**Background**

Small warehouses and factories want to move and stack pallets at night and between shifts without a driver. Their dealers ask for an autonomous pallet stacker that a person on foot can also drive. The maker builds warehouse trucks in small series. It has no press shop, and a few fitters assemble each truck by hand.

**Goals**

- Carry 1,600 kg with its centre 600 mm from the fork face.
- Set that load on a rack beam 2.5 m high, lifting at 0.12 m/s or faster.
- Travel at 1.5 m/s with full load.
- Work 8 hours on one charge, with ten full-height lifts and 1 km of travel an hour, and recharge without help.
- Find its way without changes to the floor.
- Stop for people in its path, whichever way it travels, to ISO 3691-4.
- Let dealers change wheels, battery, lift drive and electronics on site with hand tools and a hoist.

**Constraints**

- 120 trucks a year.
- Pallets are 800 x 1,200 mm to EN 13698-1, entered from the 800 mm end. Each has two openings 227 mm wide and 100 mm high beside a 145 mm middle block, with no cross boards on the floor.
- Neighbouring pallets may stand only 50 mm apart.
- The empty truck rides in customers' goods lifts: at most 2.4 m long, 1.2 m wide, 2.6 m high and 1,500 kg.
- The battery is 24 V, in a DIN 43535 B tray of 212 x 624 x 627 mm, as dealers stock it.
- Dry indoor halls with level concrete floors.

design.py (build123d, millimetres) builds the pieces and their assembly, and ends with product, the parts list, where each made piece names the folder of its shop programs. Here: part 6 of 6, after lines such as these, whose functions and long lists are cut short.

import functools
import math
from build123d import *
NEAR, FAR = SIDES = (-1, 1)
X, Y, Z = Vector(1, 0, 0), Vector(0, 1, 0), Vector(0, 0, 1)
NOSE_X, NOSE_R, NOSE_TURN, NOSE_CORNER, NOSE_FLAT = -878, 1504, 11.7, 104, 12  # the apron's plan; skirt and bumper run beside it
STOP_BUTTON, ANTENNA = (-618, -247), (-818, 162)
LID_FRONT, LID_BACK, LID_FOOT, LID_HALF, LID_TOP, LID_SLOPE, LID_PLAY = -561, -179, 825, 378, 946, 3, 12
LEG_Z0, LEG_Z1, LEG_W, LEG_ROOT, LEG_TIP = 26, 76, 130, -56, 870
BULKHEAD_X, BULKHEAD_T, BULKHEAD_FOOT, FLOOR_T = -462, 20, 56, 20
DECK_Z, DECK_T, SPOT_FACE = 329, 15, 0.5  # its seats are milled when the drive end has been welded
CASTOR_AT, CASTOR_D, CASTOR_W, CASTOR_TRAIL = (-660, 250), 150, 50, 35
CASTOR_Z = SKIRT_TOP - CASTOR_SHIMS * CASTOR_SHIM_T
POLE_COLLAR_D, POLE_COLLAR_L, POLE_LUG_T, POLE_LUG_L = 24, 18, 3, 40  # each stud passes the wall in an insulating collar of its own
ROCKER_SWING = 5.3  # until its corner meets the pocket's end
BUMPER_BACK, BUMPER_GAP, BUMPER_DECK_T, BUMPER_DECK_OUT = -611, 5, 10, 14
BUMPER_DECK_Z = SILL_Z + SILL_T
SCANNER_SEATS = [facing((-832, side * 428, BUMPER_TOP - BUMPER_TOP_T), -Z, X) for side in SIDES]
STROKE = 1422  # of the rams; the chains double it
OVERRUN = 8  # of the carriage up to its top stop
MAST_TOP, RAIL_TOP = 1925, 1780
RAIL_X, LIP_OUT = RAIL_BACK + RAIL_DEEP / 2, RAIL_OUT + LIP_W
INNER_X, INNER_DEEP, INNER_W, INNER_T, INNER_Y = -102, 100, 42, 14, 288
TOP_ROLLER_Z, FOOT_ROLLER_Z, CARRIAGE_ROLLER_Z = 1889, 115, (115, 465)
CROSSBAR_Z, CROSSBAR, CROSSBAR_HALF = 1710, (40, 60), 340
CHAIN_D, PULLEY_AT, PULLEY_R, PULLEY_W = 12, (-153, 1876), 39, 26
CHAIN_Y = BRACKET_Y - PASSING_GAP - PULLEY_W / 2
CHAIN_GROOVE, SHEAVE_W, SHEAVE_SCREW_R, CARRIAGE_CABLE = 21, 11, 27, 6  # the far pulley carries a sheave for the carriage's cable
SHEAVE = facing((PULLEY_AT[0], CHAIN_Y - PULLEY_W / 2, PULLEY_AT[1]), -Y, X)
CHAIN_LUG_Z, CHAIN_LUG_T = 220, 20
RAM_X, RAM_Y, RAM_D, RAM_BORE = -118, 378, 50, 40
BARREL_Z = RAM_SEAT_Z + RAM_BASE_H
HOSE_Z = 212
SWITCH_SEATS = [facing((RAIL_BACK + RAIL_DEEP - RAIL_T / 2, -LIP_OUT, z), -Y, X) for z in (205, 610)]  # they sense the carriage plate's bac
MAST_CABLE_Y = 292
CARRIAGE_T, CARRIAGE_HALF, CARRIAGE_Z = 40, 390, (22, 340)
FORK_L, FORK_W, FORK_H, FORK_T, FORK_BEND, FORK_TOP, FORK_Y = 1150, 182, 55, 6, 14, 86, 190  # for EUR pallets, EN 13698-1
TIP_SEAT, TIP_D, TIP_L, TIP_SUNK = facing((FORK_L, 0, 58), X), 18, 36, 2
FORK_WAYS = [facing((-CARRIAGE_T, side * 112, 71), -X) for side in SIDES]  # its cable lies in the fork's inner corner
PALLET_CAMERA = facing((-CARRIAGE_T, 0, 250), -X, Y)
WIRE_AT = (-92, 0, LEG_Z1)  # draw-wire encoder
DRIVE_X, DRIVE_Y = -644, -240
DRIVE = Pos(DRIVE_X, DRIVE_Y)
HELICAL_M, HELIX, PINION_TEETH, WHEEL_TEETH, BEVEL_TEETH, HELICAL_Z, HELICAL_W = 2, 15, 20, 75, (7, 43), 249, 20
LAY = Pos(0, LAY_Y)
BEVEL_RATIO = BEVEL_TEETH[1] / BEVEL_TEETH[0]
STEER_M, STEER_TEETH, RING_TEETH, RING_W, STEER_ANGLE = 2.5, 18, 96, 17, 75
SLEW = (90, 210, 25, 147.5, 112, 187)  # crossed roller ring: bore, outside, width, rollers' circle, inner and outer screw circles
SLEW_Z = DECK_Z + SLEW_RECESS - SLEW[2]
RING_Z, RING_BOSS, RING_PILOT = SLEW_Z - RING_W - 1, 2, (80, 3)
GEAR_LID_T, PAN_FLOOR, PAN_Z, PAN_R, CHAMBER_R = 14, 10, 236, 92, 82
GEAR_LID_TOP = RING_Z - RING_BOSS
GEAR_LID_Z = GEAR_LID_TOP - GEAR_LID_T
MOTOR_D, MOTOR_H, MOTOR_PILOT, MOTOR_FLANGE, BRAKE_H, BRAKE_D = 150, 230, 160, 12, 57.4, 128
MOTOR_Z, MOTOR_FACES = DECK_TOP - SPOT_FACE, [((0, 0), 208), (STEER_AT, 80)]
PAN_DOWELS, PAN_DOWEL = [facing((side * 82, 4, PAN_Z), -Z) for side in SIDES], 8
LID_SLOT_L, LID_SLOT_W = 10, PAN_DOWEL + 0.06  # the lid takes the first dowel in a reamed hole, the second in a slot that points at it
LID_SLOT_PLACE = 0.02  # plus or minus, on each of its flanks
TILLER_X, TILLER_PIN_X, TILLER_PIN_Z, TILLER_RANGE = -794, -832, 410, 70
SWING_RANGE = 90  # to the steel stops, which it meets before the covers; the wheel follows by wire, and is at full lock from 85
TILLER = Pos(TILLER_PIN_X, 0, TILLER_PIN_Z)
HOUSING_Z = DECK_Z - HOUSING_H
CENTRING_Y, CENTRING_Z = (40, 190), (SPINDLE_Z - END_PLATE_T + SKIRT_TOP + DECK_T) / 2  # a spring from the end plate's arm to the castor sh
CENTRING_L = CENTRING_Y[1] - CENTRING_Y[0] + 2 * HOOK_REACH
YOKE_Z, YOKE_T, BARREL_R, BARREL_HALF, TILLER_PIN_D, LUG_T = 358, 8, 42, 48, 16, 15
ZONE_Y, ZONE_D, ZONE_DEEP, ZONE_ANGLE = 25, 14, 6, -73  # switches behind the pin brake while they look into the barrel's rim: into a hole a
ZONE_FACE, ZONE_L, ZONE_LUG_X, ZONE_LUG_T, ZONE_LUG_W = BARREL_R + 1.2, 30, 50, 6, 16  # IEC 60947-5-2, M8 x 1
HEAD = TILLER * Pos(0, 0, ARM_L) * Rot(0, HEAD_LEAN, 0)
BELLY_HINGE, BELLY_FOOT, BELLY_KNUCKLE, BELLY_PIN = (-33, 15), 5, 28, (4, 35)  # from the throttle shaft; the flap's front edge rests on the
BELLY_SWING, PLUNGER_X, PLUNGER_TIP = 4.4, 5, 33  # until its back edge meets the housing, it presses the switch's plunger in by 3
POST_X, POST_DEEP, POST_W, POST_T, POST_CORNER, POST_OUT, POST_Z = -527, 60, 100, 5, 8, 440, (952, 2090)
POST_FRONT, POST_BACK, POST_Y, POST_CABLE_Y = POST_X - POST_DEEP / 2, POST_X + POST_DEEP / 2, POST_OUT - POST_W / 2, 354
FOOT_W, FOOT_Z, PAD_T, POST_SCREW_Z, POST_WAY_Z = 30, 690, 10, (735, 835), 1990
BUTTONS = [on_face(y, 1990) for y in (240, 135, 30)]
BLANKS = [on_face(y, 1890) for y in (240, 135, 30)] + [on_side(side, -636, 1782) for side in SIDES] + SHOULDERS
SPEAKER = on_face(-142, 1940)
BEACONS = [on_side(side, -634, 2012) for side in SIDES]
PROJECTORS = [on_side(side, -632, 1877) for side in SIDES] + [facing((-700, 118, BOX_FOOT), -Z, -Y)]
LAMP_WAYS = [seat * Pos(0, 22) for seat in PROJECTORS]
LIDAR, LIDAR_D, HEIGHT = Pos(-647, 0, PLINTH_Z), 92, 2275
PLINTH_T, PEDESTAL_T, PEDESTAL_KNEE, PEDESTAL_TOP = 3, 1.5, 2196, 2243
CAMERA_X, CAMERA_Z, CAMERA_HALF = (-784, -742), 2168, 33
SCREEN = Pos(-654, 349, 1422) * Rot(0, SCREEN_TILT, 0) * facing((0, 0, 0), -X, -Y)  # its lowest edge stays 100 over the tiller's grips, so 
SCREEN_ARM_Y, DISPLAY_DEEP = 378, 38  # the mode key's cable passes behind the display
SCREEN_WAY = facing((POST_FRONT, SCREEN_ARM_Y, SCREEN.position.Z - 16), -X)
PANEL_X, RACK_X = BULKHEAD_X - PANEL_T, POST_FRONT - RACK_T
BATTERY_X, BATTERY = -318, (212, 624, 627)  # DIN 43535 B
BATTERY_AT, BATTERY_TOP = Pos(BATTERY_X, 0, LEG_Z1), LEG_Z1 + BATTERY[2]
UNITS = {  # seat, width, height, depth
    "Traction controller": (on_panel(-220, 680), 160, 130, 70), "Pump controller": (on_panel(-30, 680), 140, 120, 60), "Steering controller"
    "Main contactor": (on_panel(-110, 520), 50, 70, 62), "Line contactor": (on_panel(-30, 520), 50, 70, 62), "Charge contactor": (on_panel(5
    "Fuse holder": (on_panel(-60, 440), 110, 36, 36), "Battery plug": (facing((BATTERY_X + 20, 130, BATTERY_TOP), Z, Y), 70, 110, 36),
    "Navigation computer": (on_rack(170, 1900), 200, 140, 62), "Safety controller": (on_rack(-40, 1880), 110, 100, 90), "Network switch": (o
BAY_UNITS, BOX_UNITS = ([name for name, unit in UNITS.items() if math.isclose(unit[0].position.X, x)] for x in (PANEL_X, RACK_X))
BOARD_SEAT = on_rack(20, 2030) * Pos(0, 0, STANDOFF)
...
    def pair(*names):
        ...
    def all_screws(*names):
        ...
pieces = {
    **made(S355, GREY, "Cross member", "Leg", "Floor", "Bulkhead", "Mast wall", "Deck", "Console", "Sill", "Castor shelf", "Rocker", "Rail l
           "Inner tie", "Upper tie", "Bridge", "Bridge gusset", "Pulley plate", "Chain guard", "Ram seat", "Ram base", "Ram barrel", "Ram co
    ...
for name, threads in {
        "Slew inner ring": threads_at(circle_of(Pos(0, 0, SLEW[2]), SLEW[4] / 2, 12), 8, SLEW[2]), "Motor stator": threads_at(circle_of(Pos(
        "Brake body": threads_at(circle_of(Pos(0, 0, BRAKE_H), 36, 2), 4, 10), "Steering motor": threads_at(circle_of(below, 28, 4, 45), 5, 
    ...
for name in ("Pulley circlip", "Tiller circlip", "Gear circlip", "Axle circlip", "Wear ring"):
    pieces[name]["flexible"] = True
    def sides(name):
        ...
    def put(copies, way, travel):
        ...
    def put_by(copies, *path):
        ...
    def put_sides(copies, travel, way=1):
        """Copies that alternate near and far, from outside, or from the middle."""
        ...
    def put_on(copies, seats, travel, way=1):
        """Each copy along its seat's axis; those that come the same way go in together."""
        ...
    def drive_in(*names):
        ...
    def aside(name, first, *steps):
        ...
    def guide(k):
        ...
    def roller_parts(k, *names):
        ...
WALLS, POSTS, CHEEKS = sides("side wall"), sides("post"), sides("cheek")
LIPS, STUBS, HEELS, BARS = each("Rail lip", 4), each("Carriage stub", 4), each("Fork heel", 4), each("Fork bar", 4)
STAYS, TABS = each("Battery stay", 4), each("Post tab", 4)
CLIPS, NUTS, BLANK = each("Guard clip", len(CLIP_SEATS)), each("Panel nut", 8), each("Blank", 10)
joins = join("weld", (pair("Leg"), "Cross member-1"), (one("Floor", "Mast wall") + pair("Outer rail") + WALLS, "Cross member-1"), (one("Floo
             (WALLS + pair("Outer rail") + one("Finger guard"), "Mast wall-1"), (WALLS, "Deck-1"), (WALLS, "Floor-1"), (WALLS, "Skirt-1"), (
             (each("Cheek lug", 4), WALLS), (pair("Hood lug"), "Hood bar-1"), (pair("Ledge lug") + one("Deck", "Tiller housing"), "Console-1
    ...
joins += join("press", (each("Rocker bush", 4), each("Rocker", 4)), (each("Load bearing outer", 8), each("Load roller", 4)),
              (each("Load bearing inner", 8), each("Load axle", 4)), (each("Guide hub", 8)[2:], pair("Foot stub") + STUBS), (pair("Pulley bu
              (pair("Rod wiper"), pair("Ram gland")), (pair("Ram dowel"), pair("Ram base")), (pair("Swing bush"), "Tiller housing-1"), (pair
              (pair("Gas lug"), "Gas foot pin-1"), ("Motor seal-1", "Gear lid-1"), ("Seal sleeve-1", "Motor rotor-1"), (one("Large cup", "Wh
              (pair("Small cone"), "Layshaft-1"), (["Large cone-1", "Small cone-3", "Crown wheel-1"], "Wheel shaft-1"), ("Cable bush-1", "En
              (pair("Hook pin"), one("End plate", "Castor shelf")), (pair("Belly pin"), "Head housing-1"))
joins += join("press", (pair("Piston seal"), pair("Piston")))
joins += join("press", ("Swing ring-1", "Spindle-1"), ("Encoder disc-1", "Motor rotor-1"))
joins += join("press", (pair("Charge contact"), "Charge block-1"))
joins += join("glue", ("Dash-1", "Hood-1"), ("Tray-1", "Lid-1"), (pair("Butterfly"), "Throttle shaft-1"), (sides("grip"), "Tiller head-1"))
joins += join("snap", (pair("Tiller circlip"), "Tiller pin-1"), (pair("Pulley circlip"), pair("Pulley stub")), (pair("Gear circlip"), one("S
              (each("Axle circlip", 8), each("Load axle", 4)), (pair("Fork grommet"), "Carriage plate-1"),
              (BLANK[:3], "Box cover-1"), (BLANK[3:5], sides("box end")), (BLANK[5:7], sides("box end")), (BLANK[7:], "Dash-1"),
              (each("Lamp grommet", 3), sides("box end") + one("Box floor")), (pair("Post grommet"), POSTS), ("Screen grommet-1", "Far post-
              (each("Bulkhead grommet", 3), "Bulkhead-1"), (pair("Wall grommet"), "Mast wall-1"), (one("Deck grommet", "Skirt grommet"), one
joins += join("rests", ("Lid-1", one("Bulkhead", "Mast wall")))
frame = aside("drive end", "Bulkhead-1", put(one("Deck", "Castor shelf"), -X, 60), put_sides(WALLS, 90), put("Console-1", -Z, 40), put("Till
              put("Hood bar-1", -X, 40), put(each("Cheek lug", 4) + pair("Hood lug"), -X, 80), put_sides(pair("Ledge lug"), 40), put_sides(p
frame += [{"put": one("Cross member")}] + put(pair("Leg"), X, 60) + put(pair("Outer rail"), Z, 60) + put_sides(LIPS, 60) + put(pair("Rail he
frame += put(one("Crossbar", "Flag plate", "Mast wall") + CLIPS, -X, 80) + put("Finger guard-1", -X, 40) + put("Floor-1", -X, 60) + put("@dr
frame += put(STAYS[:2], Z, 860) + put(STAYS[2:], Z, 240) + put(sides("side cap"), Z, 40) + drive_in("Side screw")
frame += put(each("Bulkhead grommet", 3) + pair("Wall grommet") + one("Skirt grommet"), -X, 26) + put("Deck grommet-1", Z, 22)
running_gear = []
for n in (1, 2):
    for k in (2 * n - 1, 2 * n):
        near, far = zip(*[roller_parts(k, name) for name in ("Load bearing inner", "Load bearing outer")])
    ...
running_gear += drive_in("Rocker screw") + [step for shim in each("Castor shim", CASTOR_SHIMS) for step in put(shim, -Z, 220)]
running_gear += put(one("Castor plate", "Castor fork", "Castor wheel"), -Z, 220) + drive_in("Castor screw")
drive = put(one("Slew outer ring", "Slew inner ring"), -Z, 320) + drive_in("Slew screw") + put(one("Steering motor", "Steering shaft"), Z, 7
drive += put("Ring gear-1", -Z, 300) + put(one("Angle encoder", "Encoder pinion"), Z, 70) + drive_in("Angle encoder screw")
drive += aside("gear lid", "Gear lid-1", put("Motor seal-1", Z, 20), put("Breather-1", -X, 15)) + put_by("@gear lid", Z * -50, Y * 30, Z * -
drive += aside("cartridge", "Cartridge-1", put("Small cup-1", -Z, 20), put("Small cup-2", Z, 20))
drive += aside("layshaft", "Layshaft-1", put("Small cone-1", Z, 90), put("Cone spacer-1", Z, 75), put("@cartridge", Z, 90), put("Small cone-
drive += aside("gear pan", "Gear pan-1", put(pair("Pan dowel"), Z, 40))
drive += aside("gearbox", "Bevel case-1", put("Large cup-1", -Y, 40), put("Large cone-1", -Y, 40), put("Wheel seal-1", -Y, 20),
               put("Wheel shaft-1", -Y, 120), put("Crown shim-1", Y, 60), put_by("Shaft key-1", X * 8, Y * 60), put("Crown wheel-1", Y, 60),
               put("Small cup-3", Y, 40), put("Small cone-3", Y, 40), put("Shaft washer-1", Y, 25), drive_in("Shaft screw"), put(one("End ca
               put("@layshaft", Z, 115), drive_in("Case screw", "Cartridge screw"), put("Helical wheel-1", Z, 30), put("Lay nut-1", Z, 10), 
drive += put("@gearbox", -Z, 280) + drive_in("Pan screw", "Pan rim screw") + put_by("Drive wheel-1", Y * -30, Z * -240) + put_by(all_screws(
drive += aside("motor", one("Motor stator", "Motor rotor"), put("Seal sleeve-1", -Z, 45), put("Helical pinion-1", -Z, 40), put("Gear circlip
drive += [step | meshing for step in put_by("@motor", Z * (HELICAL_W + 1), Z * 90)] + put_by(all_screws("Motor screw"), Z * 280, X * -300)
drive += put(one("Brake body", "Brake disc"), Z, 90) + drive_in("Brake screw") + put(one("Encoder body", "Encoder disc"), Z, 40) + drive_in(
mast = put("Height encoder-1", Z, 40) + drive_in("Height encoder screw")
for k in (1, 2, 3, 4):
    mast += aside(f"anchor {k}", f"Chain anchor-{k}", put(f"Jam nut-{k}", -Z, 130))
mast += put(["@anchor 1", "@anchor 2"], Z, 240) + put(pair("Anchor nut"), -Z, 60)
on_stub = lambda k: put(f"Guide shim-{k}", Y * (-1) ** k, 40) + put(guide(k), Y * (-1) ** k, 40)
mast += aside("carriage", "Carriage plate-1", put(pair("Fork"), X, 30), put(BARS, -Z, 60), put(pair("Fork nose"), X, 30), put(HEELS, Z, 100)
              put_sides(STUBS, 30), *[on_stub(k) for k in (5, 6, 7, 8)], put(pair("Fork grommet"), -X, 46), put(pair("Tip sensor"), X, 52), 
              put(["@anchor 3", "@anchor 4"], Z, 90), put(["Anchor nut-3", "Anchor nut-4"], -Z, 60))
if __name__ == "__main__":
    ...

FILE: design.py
    mast += aside("inner mast", "Bridge-1", put(pair("Carriage track"), X, 40), put(pair("Mast track"), X, 120), put(one("Inner tie", "Upper tie"), -X, 30), put_sides(pair("Pulley plate"), 40, -1), put(pair("Bridge gusset"), -X, 120),
                  put_sides(pair("Pulley stub"), 30, -1), put_sides(pair("Chain guard"), 30, -1), put_sides(pair("Foot stub"), 40), on_stub(3), on_stub(4), put("@carriage", -Z, 520))
    INNER_MAST = one("Bridge", "Inner tie", "Upper tie") + pair("Carriage track", "Mast track", "Bridge gusset", "Chain guard", "Pulley plate", "Pulley stub", "Foot stub") + ["Guide shim-3", "Guide shim-4", "Guide hub-3", "Guide hub-4"]
    CARRIAGE = one("Carriage plate", "Pallet camera") + pair("Carriage bracket", "Chain lug", "Fork", "Fork nose", "Tip sensor", "Fork grommet") + STUBS + HEELS + BARS + all_screws("Pallet camera screw")
    CARRIAGE += each("Guide shim", 8)[4:] + each("Guide hub", 8)[4:] + each("Chain anchor", 4)[2:] + each("Anchor nut", 4)[2:] + each("Jam nut", 4)[2:]
    raised = lambda steps, lift: [step | {"aside": dict.fromkeys(INNER_MAST + CARRIAGE + each("Guide tyre", 8)[2:], [0, 0, lift])} for step in steps]
    mast += put("@inner mast", Z, MAST_TOP) + put(guide(1), Z, 100) + put(guide(2), Z, 100) + put(pair("Guide shim"), Z, 100) + raised(put_sides(pair("Top pin"), 60) + drive_in("Top pin screw"), 120)
    for k, side in zip((1, 2), SIDES):
        mast += aside(f"rod {k}", f"Piston-{k}", put(f"Piston seal-{k}", -Z, 25), put(f"Wear ring-{2 * k - 1}", -Z, 15), put(f"Wear ring-{2 * k}", Z, 15), put(f"Ram rod-{k}", Z, 20), put(f"Bonded seal-{k}", -Z, 20),
                      put(f"Piston screw-{k}", -Z, 75))
        mast += aside(f"gland {k}", f"Ram gland-{k}", put(f"Rod bush-{k}", Z, 35), put(f"Rod wiper-{k}", Z, 15))
        mast += aside(f"ram {k}", f"Ram barrel-{k}", put(f"Ram base-{k}", -Z, 20), put(f"Ram dowel-{k}", -Z, 15), put(f"Ram collar-{k}", Z, 20), put(f"@rod {k}", Z, STROKE + 90), put(f"@gland {k}", Z, 140),
                      put_on([f"Leak elbow-{k}"], ELBOWS[k - 1:k], 10), put(f"Ram clamp-{k}", Z, 100))
        mast += raised(put_by(f"@ram {k}", Z * 21, Y * side * 80), 30) + put_by(f"Burst valve-{k}", Z * -20, Y * side * 30, X * 55, Y * side * 60)
    mast += drive_in("Rod screw", "Clamp screw", "Guard screw", "Clip screw") + put(pair("Mast switch"), -Y, 20) + drive_in("Switch screw")
    for k, side in zip((1, 2), SIDES):
        mast += aside(f"pulley {k}", f"Pulley-{k}", put(f"Pulley bush-{k}", Y, 40)) + put_by(f"@pulley {k}", Y * -side * 45, Z * 100) + put(f"Pulley circlip-{k}", Y * -side, 15)
    mast += put("Cable sheave-1", -Y, 20) + drive_in("Sheave screw")
    electrics = aside("controllers", "Controller plate-1", put(one(*BAY_UNITS), -X, 20), drive_in("Drive unit screw")) + put_by("@controllers", X * -4, Z * 560) + drive_in("Panel screw")
    electrics += put(one("Charge block") + pair("Charge contact"), Y, 40) + drive_in("Charge screw") + [step for name in ("Charge lug", "Pole washer", "Pole nut") for step in put_by(pair(name), Y * -110, Z * 680)]
    electrics += aside("battery", "Battery-1", put("Battery plug-1", Z, 20), drive_in("Plug screw")) + put("@battery", Z, 860) + put(pair("Battery keeper"), Z, 240) + drive_in("Battery screw")
    electrics += aside("pack", "Power pack-1", put("Slack switch-1", -Y, 15), put("Pack plate-1", X, 20), drive_in("Pack plate screw")) + put("@pack", -X, 200) + drive_in("Pack screw")
    electrics += put("Swing bush-1", Z, 30) + put("Swing bush-2", -Z, 30) + put(pair("Swing stop") + ["Hook pin-2"], Z, 30)
    covers = aside("dash", "Dash-1", put(["Key switch-3", "Key knob-2"], -X, 60), put(BLANK[7:], -X, 60), put(NUTS[5], X, 45))
    covers += aside("hood", "Hood-1", put("@dash", -X, 120), put("Stop label-1", Z, 10), put(one("Stop switch", "Stop mushroom"), Plane(STOP_SEAT).z_dir, 45), put_on(NUTS[6:7], [STOP_SEAT], 40, -1),
                    put_on(one("Antenna"), [on_hood(*ANTENNA)], 25), put_on(NUTS[7:], [on_hood(*ANTENNA)], 20, -1))
    covers += put_by("@hood", Z * 120, X * -340) + put_on(each("Hood cup", 4), hood_seats(), 8) + drive_in("Hood screw")
    skirts = put_on(pair("Apron spacer"), apron_seats(), 20) + put("Apron-1", -X, 160) + drive_in("Apron screw") + put_sides(CHEEKS, 40) + put_on(each("Cover sleeve", 4), SLEEVES, 14) + drive_in("Cheek screw")
    tilted = {"turn": {"at": [LID_BACK, 0, LID_FOOT + 80], "axis": list(Y), "angle": 32}}  # its front is raised, and it comes out sideways behind the posts
    lid = aside("lid", "Lid-1", put("Tray-1", Z, 70)) + [step | tilted for step in put_by("@lid", X * -7, Z * 140, Y * -860)]
    up = Plane(HEAD).z_dir
    tiller = aside("throttle", one("Throttle case", "Throttle shaft", "Belly plunger"), put_sides(pair("Butterfly"), 35))
    tiller += aside("arm", "Tiller arm-1", put("Tiller head-1", Z, 20), put_sides(pair("Pitch bush"), 25), put(sides("grip"), up, 130), drive_in("Grip screw"), put("Head housing-1", up, 200), drive_in("Head screw"),
                    put("@throttle", up, 50), put("Belly button-1", up, 40), put_sides(pair("Belly pin"), 60), put("Key pad-1", X, 20), drive_in("Throttle screw"))
    tiller += aside("tiller", "Yoke base-1", put("Spindle-1", -Z, 20), put("Stop plate-1", -Z, 100), put(pair("Gas lug", "Yoke lug", "Zone lug"), Z, 20), put(one("Gas spring rod", "Gas spring tube"), Z, 40), put_by("Gas foot pin-1", Y * 25, X * -60),
                    put("@arm", Z, 340), put("Gas head pin-1", Y, 70), put("Tiller pin-1", Y, 140), put_sides(pair("Tiller circlip"), 10), put_sides(pair("Pitch stop"), 36), put(pair("Zone switch"), X, 20), put(pair("Zone nut"), X, 20),
                    put_by("Dome-1", Z * 70, X * 140), put_by(pair("Dome screw"), Z * 100, X * 160))
    tiller += put_by("@tiller", Z * 105, X * -200) + put(one("Swing sensor", "Swing ring"), -Z, 40) + drive_in("Sensor screw")
    tiller += aside("end plate", "End plate-1", put(one("Cable bush", "Hook pin"), -Z, 15)) + put("@end plate", -Z, 30) + drive_in("Spindle screw")
    hooked = {"turn": {"at": [TILLER_X, CENTRING_Y[1], CENTRING_Z], "axis": list(X), "angle": 11}}  # it is hung on the shelf's pin, and swung up over the end plate's
    tiller += [step | hooked for step in put_by("Centring spring-1", Z * 15, X * 25, Y * -40, Z * -200)]
    bumper = aside("bumper", "Bumper top-1", put(one("Bumper back", "Bumper band") + pair("Bumper cheek"), -Z, 20), put("Bumper deck-1", -Z, 20), put("Edge backing-1", -Z, 20),
                   *[put_by(copy, Z * -2, Vector(80, -side * 130), Z * 140) for copy, side in zip(pair("Low scanner"), SIDES)], drive_in("Scanner screw"),
                   put("Edge rail-1", -Z, 40), drive_in("Edge screw"), [{"put": one("Safety edge"), "in_place": "threaded"}])
    bumper += put_by("@bumper", Z * 20, X * -400) + drive_in("Bumper screw", "Sill screw")
    out = Plane(SCREEN).z_dir
    gantry = aside("rack", "Rack-1", put(pair("Cover pillar", "Cover bracket") + one(*BOX_UNITS) + each("Standoff", 4), -X, 20), drive_in("Pillar screw", "Bracket screw", "Box unit screw"), put("Signal board-1", -X, 20), drive_in("Board screw"))
    gantry += aside("screen", "Screen case-1", put(one("Display", "Display glass"), out, 60), put(one("Key switch", "Key knob"), out, 45), put(["Key switch-2", "Key-1"], out, 45), put(NUTS[3:5], -out, 50))
    gantry += aside("plinth", "Plinth-1", put("Camera bracket-1", Z, 20), put("Camera-1", -X, 50), drive_in("Camera screw"))
    gantry += aside("box cover", "Box cover-1", put("Box floor-1", -Z, 20), put_sides(sides("box end"), 70), *[put([f"Button body-{k + 1}", f"{colour} cap-1"], -X, 45) for k, colour in enumerate(("Yellow", "Green", "Red"))], put(NUTS[:3], X, 45), put_on(BLANK[:7], BLANKS, 15), put("Speaker-1", -X, 15), put_on(each("Lamp grommet", 3), LAMP_WAYS, 10),
                    *[put([f"Beacon base-{k + 1}", f"Beacon lens-{k + 1}"], Plane(seat).z_dir, 15) for k, seat in enumerate(BEACONS)], *[put([f"Projector-{k + 1}", f"Projector lens-{k + 1}"], Plane(seat).z_dir, 15) for k, seat in enumerate(PROJECTORS)],
                    drive_in("Lamp screw", "Projector screw"))
    gantry += aside("gantry", "Top beam-1", put(POSTS, -Z, 20), put("Lidar arm-1", Z, 20), put("Box back-1", X, 80), put(pair("Post foot"), -Z, 20), put(TABS, X, 20), put("Screen bracket-1", -X, 20), put("Screen back-1", out, 20),
                    put("Screen grommet-1", -X, 80), put_sides(pair("Post grommet"), 12, -1), put_sides(pair("Post strip"), 40), drive_in("Strip screw", "Tie screw"),
                    put("@plinth", Z, 20), put("Lidar-1", Z, 40), drive_in("Lidar screw"), put("Pedestal-1", Z, 140), drive_in("Pedestal screw"), put("@rack", -X, 30), drive_in("Rack screw"),
                    put("@screen", out, 20), drive_in("Display screw"), put("@box cover", -X, 260), put(pair("Face washer"), -X, 10), drive_in("Face screw", "Top screw"))
    gantry += put("@gantry", Z, 300) + drive_in("Post screw")

    bodies = {
        "frame": [],
        "steering": one("Slew inner ring", "Ring gear", "Gear lid", "Motor seal", "Gear pan", "Bevel case", "Case cover", "End cap", "Drain plug", "Filler plug", "Breather", "Cartridge", "Pinion shim", "Large cup", "Wheel seal")
        + each("Small cup", 3) + pair("Pan dowel") + all_screws("Ring screw", "Pan screw", "Pan rim screw", "Case screw", "Cover screw", "Cartridge screw"),
        "drive wheel": one("Wheel shaft", "Shaft key", "Crown shim", "Crown wheel", "Crown spacer", "Shaft washer", "Drive wheel", "Large cone") + ["Small cone-3"] + all_screws("Wheel screw", "Shaft screw"),
        "layshaft": one("Layshaft", "Helical wheel", "Cone spacer", "Lay nut") + pair("Small cone"), "rotor": one("Motor rotor", "Seal sleeve", "Helical pinion", "Brake disc", "Encoder disc") + ["Gear circlip-2"],
        "steering pinion": one("Steering shaft", "Steering pinion", "Gear circlip"), "encoder pinion": one("Encoder pinion"),
        "castor": one("Castor fork"), "castor wheel": one("Castor wheel"),
        "inner mast": INNER_MAST + pair("Pulley circlip", "Piston", "Piston seal", "Bonded seal", "Ram rod") + each("Wear ring", 4) + all_screws("Piston screw", "Rod screw"), "carriage": CARRIAGE,
        "yoke": one("Spindle", "Swing ring", "Stop plate", "End plate", "Hook pin", "Cable bush", "Yoke base", "Tiller pin", "Dome", "Gas foot pin") + pair("Yoke lug", "Gas lug", "Pitch stop", "Zone lug", "Zone switch", "Zone nut", "Tiller circlip") + all_screws("Spindle screw", "Dome screw"),
        "tiller": one("Tiller arm", "Tiller head", "Head housing", "Key pad", "Throttle case", "Gas head pin") + pair("Pitch bush", "Belly pin") + sides("grip") + all_screws("Grip screw", "Head screw", "Throttle screw"),
        "gas tube": one("Gas spring tube"), "gas rod": one("Gas spring rod"), "throttle": one("Throttle shaft") + pair("Butterfly"), "belly button": one("Belly button"), "belly switch": one("Belly plunger"),
        **{f"rocker {n}": roller_parts(n, "Rocker", "Rocker bush", "Load axle") + [copy for k in (2 * n - 1, 2 * n) for copy in roller_parts(k, "Load bearing inner", "Load shim", "Axle circlip")] for n in (1, 2)},
        **{f"load roller {k}": [f"Load roller-{k}"] + roller_parts(k, "Load bearing outer") for k in (1, 2, 3, 4)},
        "pulley 1": one("Pulley", "Pulley bush"), "pulley 2": ["Pulley-2", "Pulley bush-2", "Cable sheave-1"] + all_screws("Sheave screw"), **{f"guide roller {k}": [f"Guide tyre-{k}"] for k in range(1, 9)}}

    def joint(name, on, moves, place, axis, kind="hinge", **more):
        return {"name": name, "type": kind, "on": on, "moves": moves, "at": list(place.position), "axis": list(axis), **more}

    joints = [
        joint("steering", "frame", "steering", DRIVE * Pos(0, 0, SLEW_Z), Z, range=[-90, 90]), joint("steering pinion", "frame", "steering pinion", STEER * Pos(0, 0, RING_Z), Z),
        joint("encoder pinion", "frame", "encoder pinion", SENSE, Z),
        joint("traction", "steering", "drive wheel", SHAFT, Y), joint("layshaft", "steering", "layshaft", DRIVE * LAY * Pos(0, 0, PAN_Z), Z),
        joint("rotor", "steering", "rotor", MOTOR, Z),
        joint("castor swivel", "frame", "castor", CASTOR, Z), joint("castor wheel", "castor", "castor wheel", CASTOR * Pos(CASTOR_TRAIL, 0, CASTOR_D / 2 - CASTOR_Z), Y),
        joint("mast", "frame", "inner mast", Pos(RAM_X, 0, BARREL_Z), Z, "slide", range=[0, STROKE]), joint("carriage", "inner mast", "carriage", Pos(INNER_X, 0, CARRIAGE_ROLLER_Z[0]), Z, "slide", range=[0, STROKE + OVERRUN]),
        joint("tiller swing", "frame", "yoke", SWING * Pos(0, 0, DECK_Z), Z, range=[-SWING_RANGE, SWING_RANGE]),
        joint("tiller pitch", "yoke", "tiller", TILLER, -Y, range=[0, TILLER_RANGE], holds_by="hand"),  # let go, the gas spring raises it to its stop
        joint("gas spring eye", "tiller", "gas tube", GAS * Pos(0, 0, gas_length()), Y),
        joint("gas spring", "gas tube", "gas rod", GAS, Plane(GAS).z_dir, "slide", range=[0, 60]),  # the tiller's stops end its travel, inside its own stroke of 100
        # Springs in the switch unit centre the throttle and push the belly button out
        joint("throttle", "tiller", "throttle", THROTTLE, Y, range=[-30, 30], holds_by="hand"), joint("belly switch", "tiller", "belly switch", THROTTLE * Pos(PLUNGER_X, 0, 18), -up, "slide", range=[0, 4]),
        joint("belly button", "tiller", "belly button", THROTTLE * Pos(BELLY_HINGE[0], 0, BELLY_HINGE[1]), Y, range=[0, BELLY_SWING], holds_by="hand"),
        *[joint(f"rocker {k + 1}", "frame", f"rocker {k + 1}", place, Y, range=[-ROCKER_SWING, ROCKER_SWING], holds_by="load") for k, place in enumerate(ROCKERS)],
        *[joint(f"load roller {k + 1}", f"rocker {k // 2 + 1}", f"load roller {k + 1}", place, Y) for k, place in enumerate(LOAD_AXLES)],
        *[joint(f"pulley {k + 1}", "inner mast", f"pulley {k + 1}", place, Y) for k, place in enumerate(PULLEYS)],
        *[joint(f"guide roller {k + 1}", on, f"guide roller {k + 1}", place, Y) for k, (place, on) in enumerate(zip(GUIDES, ["frame"] * 2 + ["inner mast"] * 2 + ["carriage"] * 4))]]

    def cable(d, colour, *route, bend=None):
        """Straight runs with rounded corners; a body's name before a corner holds for those that follow."""
        body, corners = "frame", []
        for item in route:
            if isinstance(item, str):
                body = item
            else:
                corners.append((body, item.position if isinstance(item, Location) else Vector(item)))
        through = []
        for k, ((first, a), (second, b)) in enumerate(zip(corners, corners[1:])):
            way, ends = (b - a).normalized(), (k > 0, k < len(corners) - 2)
            cut = min(bend or 4 * d, (b - a).length / max(sum(ends), 1) - 0.5)
            through += [[first, list(a + way * cut * ends[0]), list(way)], [second, list(b - way * cut * ends[1]), list(way)]]
        return {"d": d, "finish": colour, "through": through}

    def stud(name, k, level=None):
        """Terminal k from the middle of a unit's face, a stud or a socket between two, or the point over it at that level above the plate."""
        seat, wide, _, deep = UNITS[name]
        socket = (k % 1 == 0) != (wide > 100)
        return seat * Pos(k * wide / 5, 0, level or deep - 8 * socket)

    def link(d, colour, a, i, b, k, level, *between):
        return cable(d, colour, stud(a, i), stud(a, i, level), *between, stud(b, k, level), stud(b, k))

    def behind(seat, depth):
        return [seat * Pos(0, 0, -depth - 25), seat * Pos(0, 0, -depth)]

    def up_post(side, dx, dy):
        """From under the hood, through the lid and a post, to the front of the rack."""
        x, y, z = POST_X + dx, side * (POST_CABLE_Y + dy), POST_WAY_Z + dy
        return [(x, side * 300, 820 - 3 * dy), (x, y, 860 - dy), (x, y, 1000), (x, y + side * 30, 1100), (x, y + side * 30, z), (x, side * (315 - dx), z), (RACK_X - 50, side * (315 - dx), z)]

    def spliced(first, *others):
        """One cable from runs that follow on from each other."""
        return first | {"through": first["through"] + [point for run in others for point in run["through"][1:]]}

    fixed_x, moving_x, pulley_top = PULLEY_AT[0] - PULLEY_R, PULLEY_AT[0] + PULLEY_R, PULLEY_AT[1] + PULLEY_R

    def chain(y):
        """From the top of its pulley down to the anchors on the outer mast and on the carriage."""
        return [cable(CHAIN_D, "blackened steel", "inner mast", (PULLEY_AT[0], y, pulley_top), (x, y, pulley_top), body, (x, y, anchor + 134), bend=PULLEY_R)
                for x, body, anchor in ((fixed_x, "frame", CROSSBAR_Z), (moving_x, "carriage", CHAIN_LUG_Z))]

    # Supply rails
    #   B+, 24 V 270 Ah: battery > 320 A plug > 300 A fuse > line and main contactor, 400 A, in series > a lead each to the traction (350 A) and pump (250 A) controllers, all 70 mm2; > 50 A fuse > steering controller, 6 mm2.
    #     Over CAN the battery holds the controllers to 280 A in all, 350 A for ten seconds; the truck lifts only at creeping speed.
    #   Key, 24 V 12 A: 15 A fuse, ahead of the contactors > key switch > the key inputs of all three controllers, which start and precharge from it, and can't drive a motor on it;
    #     > near post > converter > computer, switch, safety controller, signal board; > the safety controller's relays, one channel to each contactor's coil, and both in series to brake and lowering valve.
    #   Charge, 150 A: contacts, dead until docked > charge contactor > 300 A fuse > plug > battery; 35 mm2.
    #   B- returns on leads of its own, joined at the controllers; the frame carries no current.
    # Drivers and inputs
    #   Traction controller: motor U, V, W (35 mm2), the encoder's incremental output, the low sides of brake, main and charge contactor, tiller (throttle, belly switch, key pad) and swing sensor.
    #   Steering controller: steering motor, its encoder, and the absolute encoder on the ring gear.
    #   Pump controller: pump motor, lowering valve, slack-chain switch, height encoder, mast switches, supply and CAN of the pallet camera.
    #     While the height encoder reads over 300 mm, the traction and steering controllers hold travel to 0.5 m/s and steering to 30 degrees.
    #   Safety controller, each on a cable of its own: stop button, mode key, both zone switches, the encoder's sin/cos output, safety edge and low scanners, fork-tip sensors,
    #     and each contactor's mirror contact, which must have closed before it restarts; on the CAN trunk, both channels of the wheel's angle.
    #     ISO 3691-4: it mutes the scanners only with the mode key at manual, and then lifts the brake only while both zone switches see the tiller at a driving pitch.
    #     With the key at automatic, a tiller that is pulled out of its parked zone stops the truck. Forks first it allows 0.3 m/s, and the tip sensors stop the truck.
    #   Network switch: lidar, obstacle camera, display with its selector, antenna, computer. Signal board: three lit buttons, beacons, projectors, sounder.
    # Signal cables have several cores and end in keyed plugs, power leads in lugs, and all are tied to the frame; ties, plugs and most lugs are left out
    RED, LEAD, DATA, ORANGE, HOSE = "red rubber", "black rubber", "grey rubber", "orange rubber", "black rubber"
    TRACTION, PUMP, STEERING, MAIN, LINE, CHARGE, FUSE, PLUG, COMPUTER, SAFETY, SWITCH = list(UNITS)[:11]
    motor_top, pack, sheave_y = MOTOR_Z + MOTOR_H, Pos(*PACK_AT, PACK_BLOCK_Z), SHEAVE.position.Y - SHEAVE_W / 2
    board_plug = lambda x, y: [BOARD_SEAT * Pos(x, y, 10), BOARD_SEAT * Pos(x, y, 60)]
    to_safety = lambda k, row, level: [stud(SAFETY, k, level) * Pos(0, row), stud(SAFETY, k) * Pos(0, row)]
    MAST_WAY = [(-640, 60, 630), (-640, 296, 630), (-545, 335, 640), (-540, 372, 630), (-520, 372, 365), (-490, 355, 365), (-215, 355, 365)]
    to_mast = lambda k: [stud(PUMP, -0.5) * Pos(0, 8 * k), stud(PUMP, -0.5, 130) * Pos(0, 8 * k), *(Vector(p) + Vector(0, 4.5, 6.5) * k for p in MAST_WAY)]
    through_deck = lambda k: [(DECK_WAY[0], DECK_WAY[1] + 9 * k, 280), (DECK_WAY[0], DECK_WAY[1] + 9 * k, 372)]
    leak_down = lambda elbow, side: [elbow * Pos(17, 0, 8), elbow * Pos(40, 0, 8), *[(x, side * y, z) for x, y, z in ((-152, 353, 1690), (-152, 353, 340), (-152, 372, 300), (-156, 386, 275), (-156, 386, HOSE_Z + 16))]]
    LEAK_TEE = (-225, 386, HOSE_Z + 16)
    ZONE_SPLIT = (TILLER_X + 54, 10, 222)
    from_bumper = [(NOSE_X - 24, 0, BUMPER_CABLE_Z), (NOSE_X + 60, 0, BUMPER_CABLE_Z), (-700, 60, 240), *through_deck(1), (-610, 70, 440), (-610, 80, 800), (-560, 200, 830)]
    cables = [
        *[strand for side in SIDES for strand in chain(side * CHAIN_Y)],
        cable(14, HOSE, pack * Pos(34, 82, 19), pack * Pos(34, 132, 19), (-510, 357, 520), (-380, 357, 520), (-260, RAM_Y - 4, HOSE_Z), (RAM_X - 24, RAM_Y, HOSE_Z)),  # the next hose branches off at a tee, which is left out
        cable(14, HOSE, (-260, RAM_Y - 4, HOSE_Z + 14), (-200, 362, 150), (-197, 300, 120), (-197, -345, 120), (-300, -RAM_Y + 10, 130), (-300, -RAM_Y + 4, HOSE_Z), (RAM_X - 24, -RAM_Y, HOSE_Z)),
        cable(6, HOSE, *leak_down(ELBOWS[1], FAR), LEAK_TEE, (-372, 362, 532), (-486, 357, 532), (-486, 357, 604), pack * Pos(50, 104, 16), pack * Pos(50, 104, -14)),  # leak oil runs back to the tank
        cable(6, HOSE, *leak_down(ELBOWS[0], NEAR), (-197, -386, HOSE_Z + 16), (-197, -340, 145), (-197, 290, 145), (-215, 350, 195), LEAK_TEE),
        *[cable(15, colour, (BATTERY_X - 50, k * 30, BATTERY_TOP + 16), (BATTERY_X - 50, k * 30, 765), (BATTERY_X + 20 - 14 * k, k * 30, 765), (BATTERY_X + 20 - 14 * k, 62, BATTERY_TOP + 18), (BATTERY_X + 20 - 14 * k, 95, BATTERY_TOP + 18))
          for k, colour in ((1, RED), (-1, LEAD))],
        *[cable(15, colour, stud(PLUG, k / 2), stud(PLUG, k / 2, 95), (BULKHEAD_X + 60, 64 + k * 8, 798), (-545, 64 + k * 8, 798), *way, stud(*end, level), stud(*end))
          for k, colour, way, end, level in ((1, RED, [(-545, 72, 470)], (FUSE, -2), 70), (-1, LEAD, [], (PUMP, -2), 100))],
        link(15, RED, FUSE, 2, LINE, -0.5, 84), link(15, RED, LINE, 0.5, MAIN, -0.5, 104), link(15, RED, MAIN, 0.5, TRACTION, -2, 90), link(15, RED, MAIN, 0.5, PUMP, 2, 88), link(15, LEAD, PUMP, -2, TRACTION, -1, 116),
        link(6, RED, MAIN, 0.5, FUSE, -1, 84), link(6, RED, FUSE, 1, STEERING, -2, 66), cable(6, LEAD, stud(TRACTION, -1), stud(TRACTION, -1, 92), (-547, -190, 570), stud(STEERING, -1, 77), stud(STEERING, -1)),
        link(12, RED, CHARGE, 0.5, LINE, -0.5, 90), link(4, DATA, TRACTION, -1.5, MAIN, 2, 82), link(4, DATA, TRACTION, -1.5, CHARGE, 2, 82),
        link(5, DATA, TRACTION, 1.5, STEERING, 2, 77, (-547, -292, 570)), link(5, DATA, TRACTION, -0.5, PUMP, 1, 82),
        *[cable(12, colour, lug * Pos(POLE_LUG_L, 0, 6), lug * Pos(POLE_LUG_L + 30 + 8 * k, 0, 6), (-400 - 8 * k, 376, 440 - 7 * k), (-428, 355, 440 - 7 * k), (-492, 355, 440 - 7 * k), (-542 + 7 * k, 360, 440 - 7 * k), (-542 + 7 * k, 360, 660 - 7 * k), (-560, 320, 660 - 7 * k), (-645, 300, 660 - 7 * k), (-645, 60, 540 - 7 * k),
                stud(*end, 110), stud(*end)) for k, lug, colour, end in ((1, POLE_LUGS[1], RED, (CHARGE, -0.5)), (-1, POLE_LUGS[0], LEAD, (PUMP, -2)))],
        *[cable(12, ORANGE, stud(TRACTION, k), stud(TRACTION, k, 88), (-558, DRIVE_Y - 25 * (k - 1), 600), (-558, DRIVE_Y - 25 * (k - 1), MOTOR_Z + 200)) for k in (0, 1, 2)],
        cable(5, LEAD, stud(TRACTION, 0.5), stud(TRACTION, 0.5, 100), (-568, DRIVE_Y, motor_top + 45), (DRIVE_X + BRAKE_D / 2, DRIVE_Y, motor_top + 42)),
        cable(5, DATA, stud(TRACTION, 1.5), (-580, -262, 680), (-590, DRIVE_Y, motor_top + BRAKE_H + 18), (DRIVE_X + 29, DRIVE_Y, motor_top + BRAKE_H + 18)),
        cable(8, ORANGE, stud(STEERING, 0), stud(STEERING, 0, 68), (-545, -160, 470), STEER * Pos(0, -38, MOTOR_Z + 130)), cable(5, DATA, stud(STEERING, 1), stud(STEERING, 1, 60), (-535, -180, 455), (-556, -150, 440), STEER * Pos(-20, -30, MOTOR_Z + 70)),
        cable(5, DATA, stud(STEERING, 1.5), stud(STEERING, 1.5, 66), SENSE * Pos(-28, 0, 85), SENSE * Pos(0, 0, 75), SENSE * Pos(0, 0, 48)),
        *[cable(12, colour, stud(PUMP, k), stud(PUMP, k, 200), (-670, PACK_AT[1], 718 + 20 * k), pack * Pos(-92, 0, 130 + 20 * k)) for k, colour in ((0, RED), (-1, LEAD))],
        cable(5, LEAD, stud(PUMP, -1.5), (-620, 20, 660), (-620, 320, 650), (-566, 325, 650), pack * Pos(-24, 98, 36)),
        cable(4, DATA, pack * SLACK_PORT * Pos(0, 0, 34), pack * SLACK_PORT * Pos(0, 0, 62), (-515, 40, 600), (-562, 0, 600), stud(PUMP, -1.5, 92) * Pos(0, -25), stud(PUMP, -1.5) * Pos(0, -25)),
        cable(6, DATA, *to_mast(0), (-208, 300, 345), (-208, 70, 300), MAST_WALL_WAYS[0] * Pos(0, 0, 19), MAST_WALL_WAYS[0] * Pos(0, 0, -61), (WIRE_AT[0], 70, LEG_Z1 + 45), (WIRE_AT[0], 30, LEG_Z1 + 45), bend=20),
        *[cable(4, DATA, *to_mast(1), (-202, 300, 372), (-202, -330, 372), (-202, -380, 250), (-202, -380, 180), (-62, -380, 176), (-62, -354, 176), (-62, -354, seat.position.Z), (-62, -LIP_OUT, seat.position.Z), bend=10) for seat in SWITCH_SEATS],
        cable(1, "steel", (WIRE_AT[0] + 22, 0, LEG_Z1 + 78), "carriage", (WIRE_AT[0] + 22, 0, PALLET_CAMERA.position.Z - 24)),

        spliced(cable(CARRIAGE_CABLE, LEAD, *to_mast(-1), (-202, MAST_CABLE_Y, 300), (-166, MAST_CABLE_Y, 300), (-166, MAST_CABLE_Y, 1780), (-208, 280, 1780), (-208, sheave_y, 1780), (fixed_x, sheave_y, 1805), (fixed_x, sheave_y, 1830), bend=18),
                cable(CARRIAGE_CABLE, LEAD, (fixed_x, sheave_y, 1830), "inner mast", (fixed_x, sheave_y, pulley_top), (moving_x, sheave_y, pulley_top), "carriage", (moving_x, sheave_y, 400), bend=PULLEY_R),
                cable(CARRIAGE_CABLE, LEAD, "carriage", (moving_x, sheave_y, 400), (moving_x, sheave_y, 340), (-110, 30, 250), PALLET_CAMERA * Pos(30, 0, 40))),
        *[cable(4, DATA, "carriage", tip * Pos(0, 0, -TIP_L - 10), tip * Pos(0, 0, -150), way * Pos(0, 0, -980), way * Pos(0, 0, 11), (-CARRIAGE_T - 11, way.position.Y, 190), (-60, side * 30, 200),
                (-60, side * 30, PALLET_CAMERA.position.Z - 24), bend=12) for tip, way, side in zip(TIPS, FORK_WAYS, SIDES)],  # at the camera they plug into the carriage's cable
        cable(4, "yellow rubber", *to_mast(-1)[:2], (-625, 90, 800), (-565, 205, 820), *up_post(FAR, 6, -6), (-675, 300, 1950), stud(SAFETY, -1.5, 124), stud(SAFETY, -1.5)),  # and at its plug their cores leave it
        cable(6, LEAD, stud(TRACTION, -0.5), (-590, -190, 690), (-600, -20, 600), (-600, 10, 400), *through_deck(-1)[::-1], (-700, 10, 215), (TILLER_X - 1.6, 0, 215), "yoke", (TILLER_X - 1.6, 0, YOKE_Z + 22),
              "tiller", TILLER * Pos(22, 0, -16), TILLER * Pos(20, 0, 60), TILLER * Pos(10, 16, 130), TILLER * Pos(-4, 16, 220), TILLER * Pos(-10, 12, 270), HEAD * Pos(0, 0, -20), HEAD * Pos(0, 0, 140), THROTTLE * Pos(0, 0, -22)),
        cable(4, DATA, (-700, 10, 215), (-730, 0, HOUSING_Z - 5), (TILLER_X + 31, 0, HOUSING_Z - 5)),
        *[cable(3, "yellow rubber", ZONE_SPLIT, (TILLER_X + 2.8, side * 1.6, ZONE_SPLIT[2]), "yoke", (TILLER_X + 2.8, side * 1.6, YOKE_Z + 18), TILLER * Pos(90, side * 6, -32), TILLER * Pos(90, side * ZONE_Y, 0),
                TILLER * Pos(ZONE_FACE + ZONE_L, side * ZONE_Y, 0)) for side in SIDES],
        cable(5, "yellow rubber", ZONE_SPLIT, (-700, 22, 228), *[Vector(p) + X * 9 for p in through_deck(0)], (-600, 60, 420), (-600, 92, 790), (-560, 215, 822), *up_post(FAR, 11, -1.5), (-705, 300, 1940), *to_safety(-1.5, -25, 134)),  # both zone switches
        cable(6, RED, stud(FUSE, 0), stud(FUSE, 0, 85), (-590, -40, 600), (-600, -150, 780), *behind(KEYS[2], 38)),
        cable(4, RED, *behind(KEYS[2] * Pos(-4, 0), 38)[::-1], (-590, -210, 740), stud(TRACTION, -1.5, 96) * Pos(0, 14), stud(TRACTION, -1.5) * Pos(0, 14)),  # the key inputs
        link(4, RED, TRACTION, -1.5, PUMP, 1.5, 78), link(4, RED, TRACTION, -1.5, STEERING, -1.5, 77, (-547, -180, 570)),
        cable(4, "yellow rubber", stud(MAIN, -2), stud(MAIN, -2, 80), (-556, -95, 600), (-575, -200, 790), *up_post(NEAR, 7, 4), (-685, -300, 1950), stud(SAFETY, 1.5, 122), stud(SAFETY, 1.5)),  # the coil's feed and the mirror contact
        cable(4, "yellow rubber", stud(LINE, 2), stud(LINE, 2, 78), (-540, -45, 590), (-585, -110, 620), (-582, -200, 780), *up_post(NEAR, 0, 10.5), (-695, -300, 1940), *to_safety(1.5, -25, 130)),  # the same for the other contactor
        cable(5, "yellow rubber", DRIVE * Pos(0, 0, motor_top + BRAKE_H + 28), DRIVE * Pos(0, 0, 720), (-590, -270, 790), *up_post(NEAR, 10.5, -1.5), (-700, -300, 1980), *to_safety(0.5, 25, 134)),  # the speed signal
        cable(7, RED, KEYS[2] * Pos(3, 0, -38), (-620, -235, 830), *up_post(NEAR, -4, -4), stud("Converter", 2, 70), stud("Converter", 2)),
        cable(5, LEAD, stud(TRACTION, -1), stud(TRACTION, -1, 92), (-562, -215, 790), *up_post(NEAR, -7, 4), stud("Converter", 1.5, 80), stud("Converter", 1.5)),
        cable(3, DATA, KEYS[0] * Pos(0, 0, -38), KEYS[0] * Pos(0, 0, -44), SCREEN * Pos(60, 30, -44), SCREEN * Pos(60, 30, -DISPLAY_DEEP), bend=5),
        cable(3, "yellow rubber", KEYS[1] * Pos(0, 0, -38), KEYS[1] * Pos(0, 0, -43), SCREEN * Pos(SCREEN.position.Y - SCREEN_ARM_Y + 5.5, 0, -43), SCREEN_WAY * Pos(0, -5.5, 20), SCREEN_WAY * Pos(0, -5.5, -22),
              *up_post(FAR, -8, 6)[4:], (-700, 300, 1985), *to_safety(-0.5, 25, 130), bend=9),  # the mode key
        cable(7, DATA, stud(TRACTION, 0.5), stud(TRACTION, 0.5, 92), (-560, -250, 790), *up_post(NEAR, 4, -4), (-680, -300, 1960), stud(SAFETY, 2, 118), stud(SAFETY, 2)),
        cable(5, "yellow rubber", *behind(STOP_SEAT, 37)[::-1], *up_post(NEAR, 0, 5), (-690, -300, 1970), stud(SAFETY, 1, 126), stud(SAFETY, 1)),
        cable(8, "yellow rubber", *from_bumper, *up_post(FAR, -4, -3), (-680, 300, 1960), stud(SAFETY, -1, 120), stud(SAFETY, -1)),
        *[cable(5, "yellow rubber", seat * Pos(-8, side * 28, 50), (-872, side * 340, 135), (-903, side * 150, BUMPER_CABLE_Z), from_bumper[0]) for seat, side in zip(SCANNER_SEATS, SIDES)],
        cable(4, LEAD, on_edge(1, 16), on_edge(1, 16) * Pos(0, 18), on_edge(1, 2) * Pos(20, 22), *[(x, y, BUMPER_DECK_Z + BUMPER_DECK_T + 2.5) for x, y in ((-665, 418), (-770, 413), (-835, 370), (-868, 300), (-905, 20))], from_bumper[0]),
        cable(5, DATA, *behind(on_hood(*ANTENNA), 18)[::-1], (-640, 100, 270), *through_deck(0), (-620, 62, 440), (-620, 80, 808), (-560, 190, 840), *up_post(FAR, 5, 3), (-690, 300, 1975), stud(SWITCH, -2, 135), stud(SWITCH, -2)),
        cable(6, DATA, SCREEN * Pos(SCREEN.position.Y - SCREEN_ARM_Y, 0, -DISPLAY_DEEP), SCREEN_WAY * Pos(0, 0, 20), SCREEN_WAY * Pos(0, 0, -POST_DEEP / 2), *up_post(FAR, 0, 9)[4:], stud(COMPUTER, -2, 90), stud(COMPUTER, -2)),
        link(5, RED, "Converter", 1, SWITCH, 1, 62), link(5, RED, "Converter", -1, SAFETY, 0, 112), link(5, RED, "Converter", -2, COMPUTER, 2, 104), link(5, DATA, COMPUTER, 1, SWITCH, -1, 108), link(5, DATA, COMPUTER, 0, SAFETY, -2, 114),
        cable(5, RED, stud("Converter", 0), stud("Converter", 0, 70), *board_plug(*BOARD_SUPPLY)[::-1]), cable(5, DATA, stud(COMPUTER, -1), stud(COMPUTER, -1, 86), *board_plug(*BOARD_SIGNALS)[::-1]),
        cable(6, DATA, stud(SWITCH, 0), stud(SWITCH, 0, 100), LIDAR * Pos(0, -5, -50), LIDAR * Pos(0, -5, PLINTH_T)),
        cable(4, DATA, LIDAR * Pos(-LIDAR_D / 2, 0, 42), (-720, 0, 2187), (-725, 0, CAMERA_Z), (CAMERA_X[1], 0, CAMERA_Z)),
        *[cable(4, LEAD, *board_plug(*BOARD_PLUGS[k]), *behind(seat, depth)) for k, (seat, depth) in enumerate([(s, 38) for s in BUTTONS] + [(s, 0) for s in (*BEACONS, SPEAKER)])],
        *[cable(4, LEAD, *board_plug(*BOARD_PLUGS[k + 6]), (-700, seat.position.Y * 0.7, 1980), seat * Pos(0, 22, -30), seat * Pos(0, 22, 7), seat * Pos(0, 16, 16)) for k, seat in enumerate(PROJECTORS)]]

    lid_hole, lid_slot_at = (seat.position + Z * (GEAR_LID_Z + GEAR_LID_T / 2 - PAN_Z) for seat in PAN_DOWELS)
    product = {
        "name": "Autonomous pallet stacker 1600 kg", "yearly": 120, "pieces": pieces, "bodies": bodies, "joins": joins, "joints": joints,
        "stops": [{"joint": "mast", "at": 0, "between": ["Piston-1", "Ram base-1"]}, {"joint": "mast", "at": STROKE, "between": ["Piston-1", "Ram gland-1"]},
                  {"joint": "carriage", "at": STROKE + OVERRUN, "between": one("Carriage bracket", "Pulley plate")},
                  *[{"joint": "tiller pitch", "at": at, "between": ["Tiller arm-1", "Pitch stop-1"]} for at in (0, TILLER_RANGE)],
                  *[{"joint": "belly button", "at": at, "between": one("Belly button", "Head housing")} for at in (0, BELLY_SWING)],
                  *[{"joint": "tiller swing", "at": SWING_RANGE * side, "between": ["Stop plate-1", stop]} for side, stop in zip(SIDES, pair("Swing stop"))]],
        "springs": [{"copy": "Centring spring-1", "from": ["yoke", list(CENTRING.position)], "to": ["frame", list((CENTRING * Pos(0, 0, CENTRING_L)).position)]}],
        "followers": [{"joint": "belly switch", "between": one("Belly plunger", "Belly button"), "toward": -1}],
        "loops": [{"between": ["gas rod", "yoke"], "at": list(GAS.position), "axis": list(Y)}],
        "couples": [{"follows": "steering pinion", "drive": "steering", "ratio": -RING_TEETH / STEER_TEETH, "between": one("Steering pinion", "Ring gear")},
                    {"follows": "encoder pinion", "drive": "steering", "ratio": -RING_TEETH / STEER_TEETH, "between": one("Encoder pinion", "Ring gear")},
                    {"follows": "layshaft", "drive": "traction", "ratio": BEVEL_RATIO, "between": one("Layshaft", "Crown wheel"), "unit": True},
                    {"follows": "rotor", "drive": "layshaft", "ratio": -WHEEL_TEETH / PINION_TEETH, "between": one("Helical pinion", "Helical wheel")},
                    {"follows": "carriage", "drive": "mast", "ratio": 1, "cable": True}],
        "drives": [{"joint": "traction", "by": one("Motor stator", "Motor rotor"), "rated": 150, "peak": 420, "speed": 846, "brake": True, "with": "steering"},
                   {"joint": "steering", "by": one("Steering motor", "Steering shaft"), "rated": 165, "peak": 400, "speed": 80},
                   {"joint": "mast", "by": one("Ram barrel", "Ram rod"), "rated": 40000, "peak": 50000, "speed": 70, "brake": True}],  # both rams together, at 160 and 200 bar; the brake is the pack's check valve
        "tools": [{"on": "Carriage plate-1", "at": [600, 0, FORK_TOP], "payload_kg": 1600}],
        "carries": [{"on": pair("Fork"), "newtons": 15700}],
        "rolls": {"along": list(X), "driven_by": "traction", "wheels": [["traction", "Drive wheel-1"], ["castor wheel", "Castor wheel-1"], *[[f"load roller {k}", f"Load roller-{k}"] for k in (1, 2, 3, 4)]]},
        "tolerances": {"Gear lid": {"general": "ISO 2768-mK", "datums": [[0, -SLEW[4] / 2, GEAR_LID_Z], [RING_PILOT[0] / 2, 0, GEAR_LID_TOP - 1], list(lid_hole)],
                                    "features": [{"at": list(lid_slot_at + Y * side * LID_SLOT_W / 2), "place": LID_SLOT_PLACE} for side in SIDES]}},
        "cables": cables,
        "order": frame + running_gear + drive + mast + electrics + skirts + bumper + covers + tiller + gantry + lid,
        "show": [{"move": {"traction": 400}, "seconds": 1.5}, {"move": {"mast": STROKE}, "seconds": 2}, {"move": {"mast": 100}, "seconds": 1.5}, {"move": {"traction": 0}, "seconds": 1.2},
                 {"move": {"tiller pitch": 45}, "seconds": 0.6}, {"move": {"steering": 90, "tiller swing": SWING_RANGE}, "seconds": 0.8}, {"move": {"steering": 0, "tiller swing": 0}, "seconds": 0.8}, {"move": {"tiller pitch": 0, "mast": 0}, "seconds": 0.8}],
        "spec": {"size": [2130, 1040, HEIGHT], "grams": 1300000, "volts": 24, "run_hours": 8}}
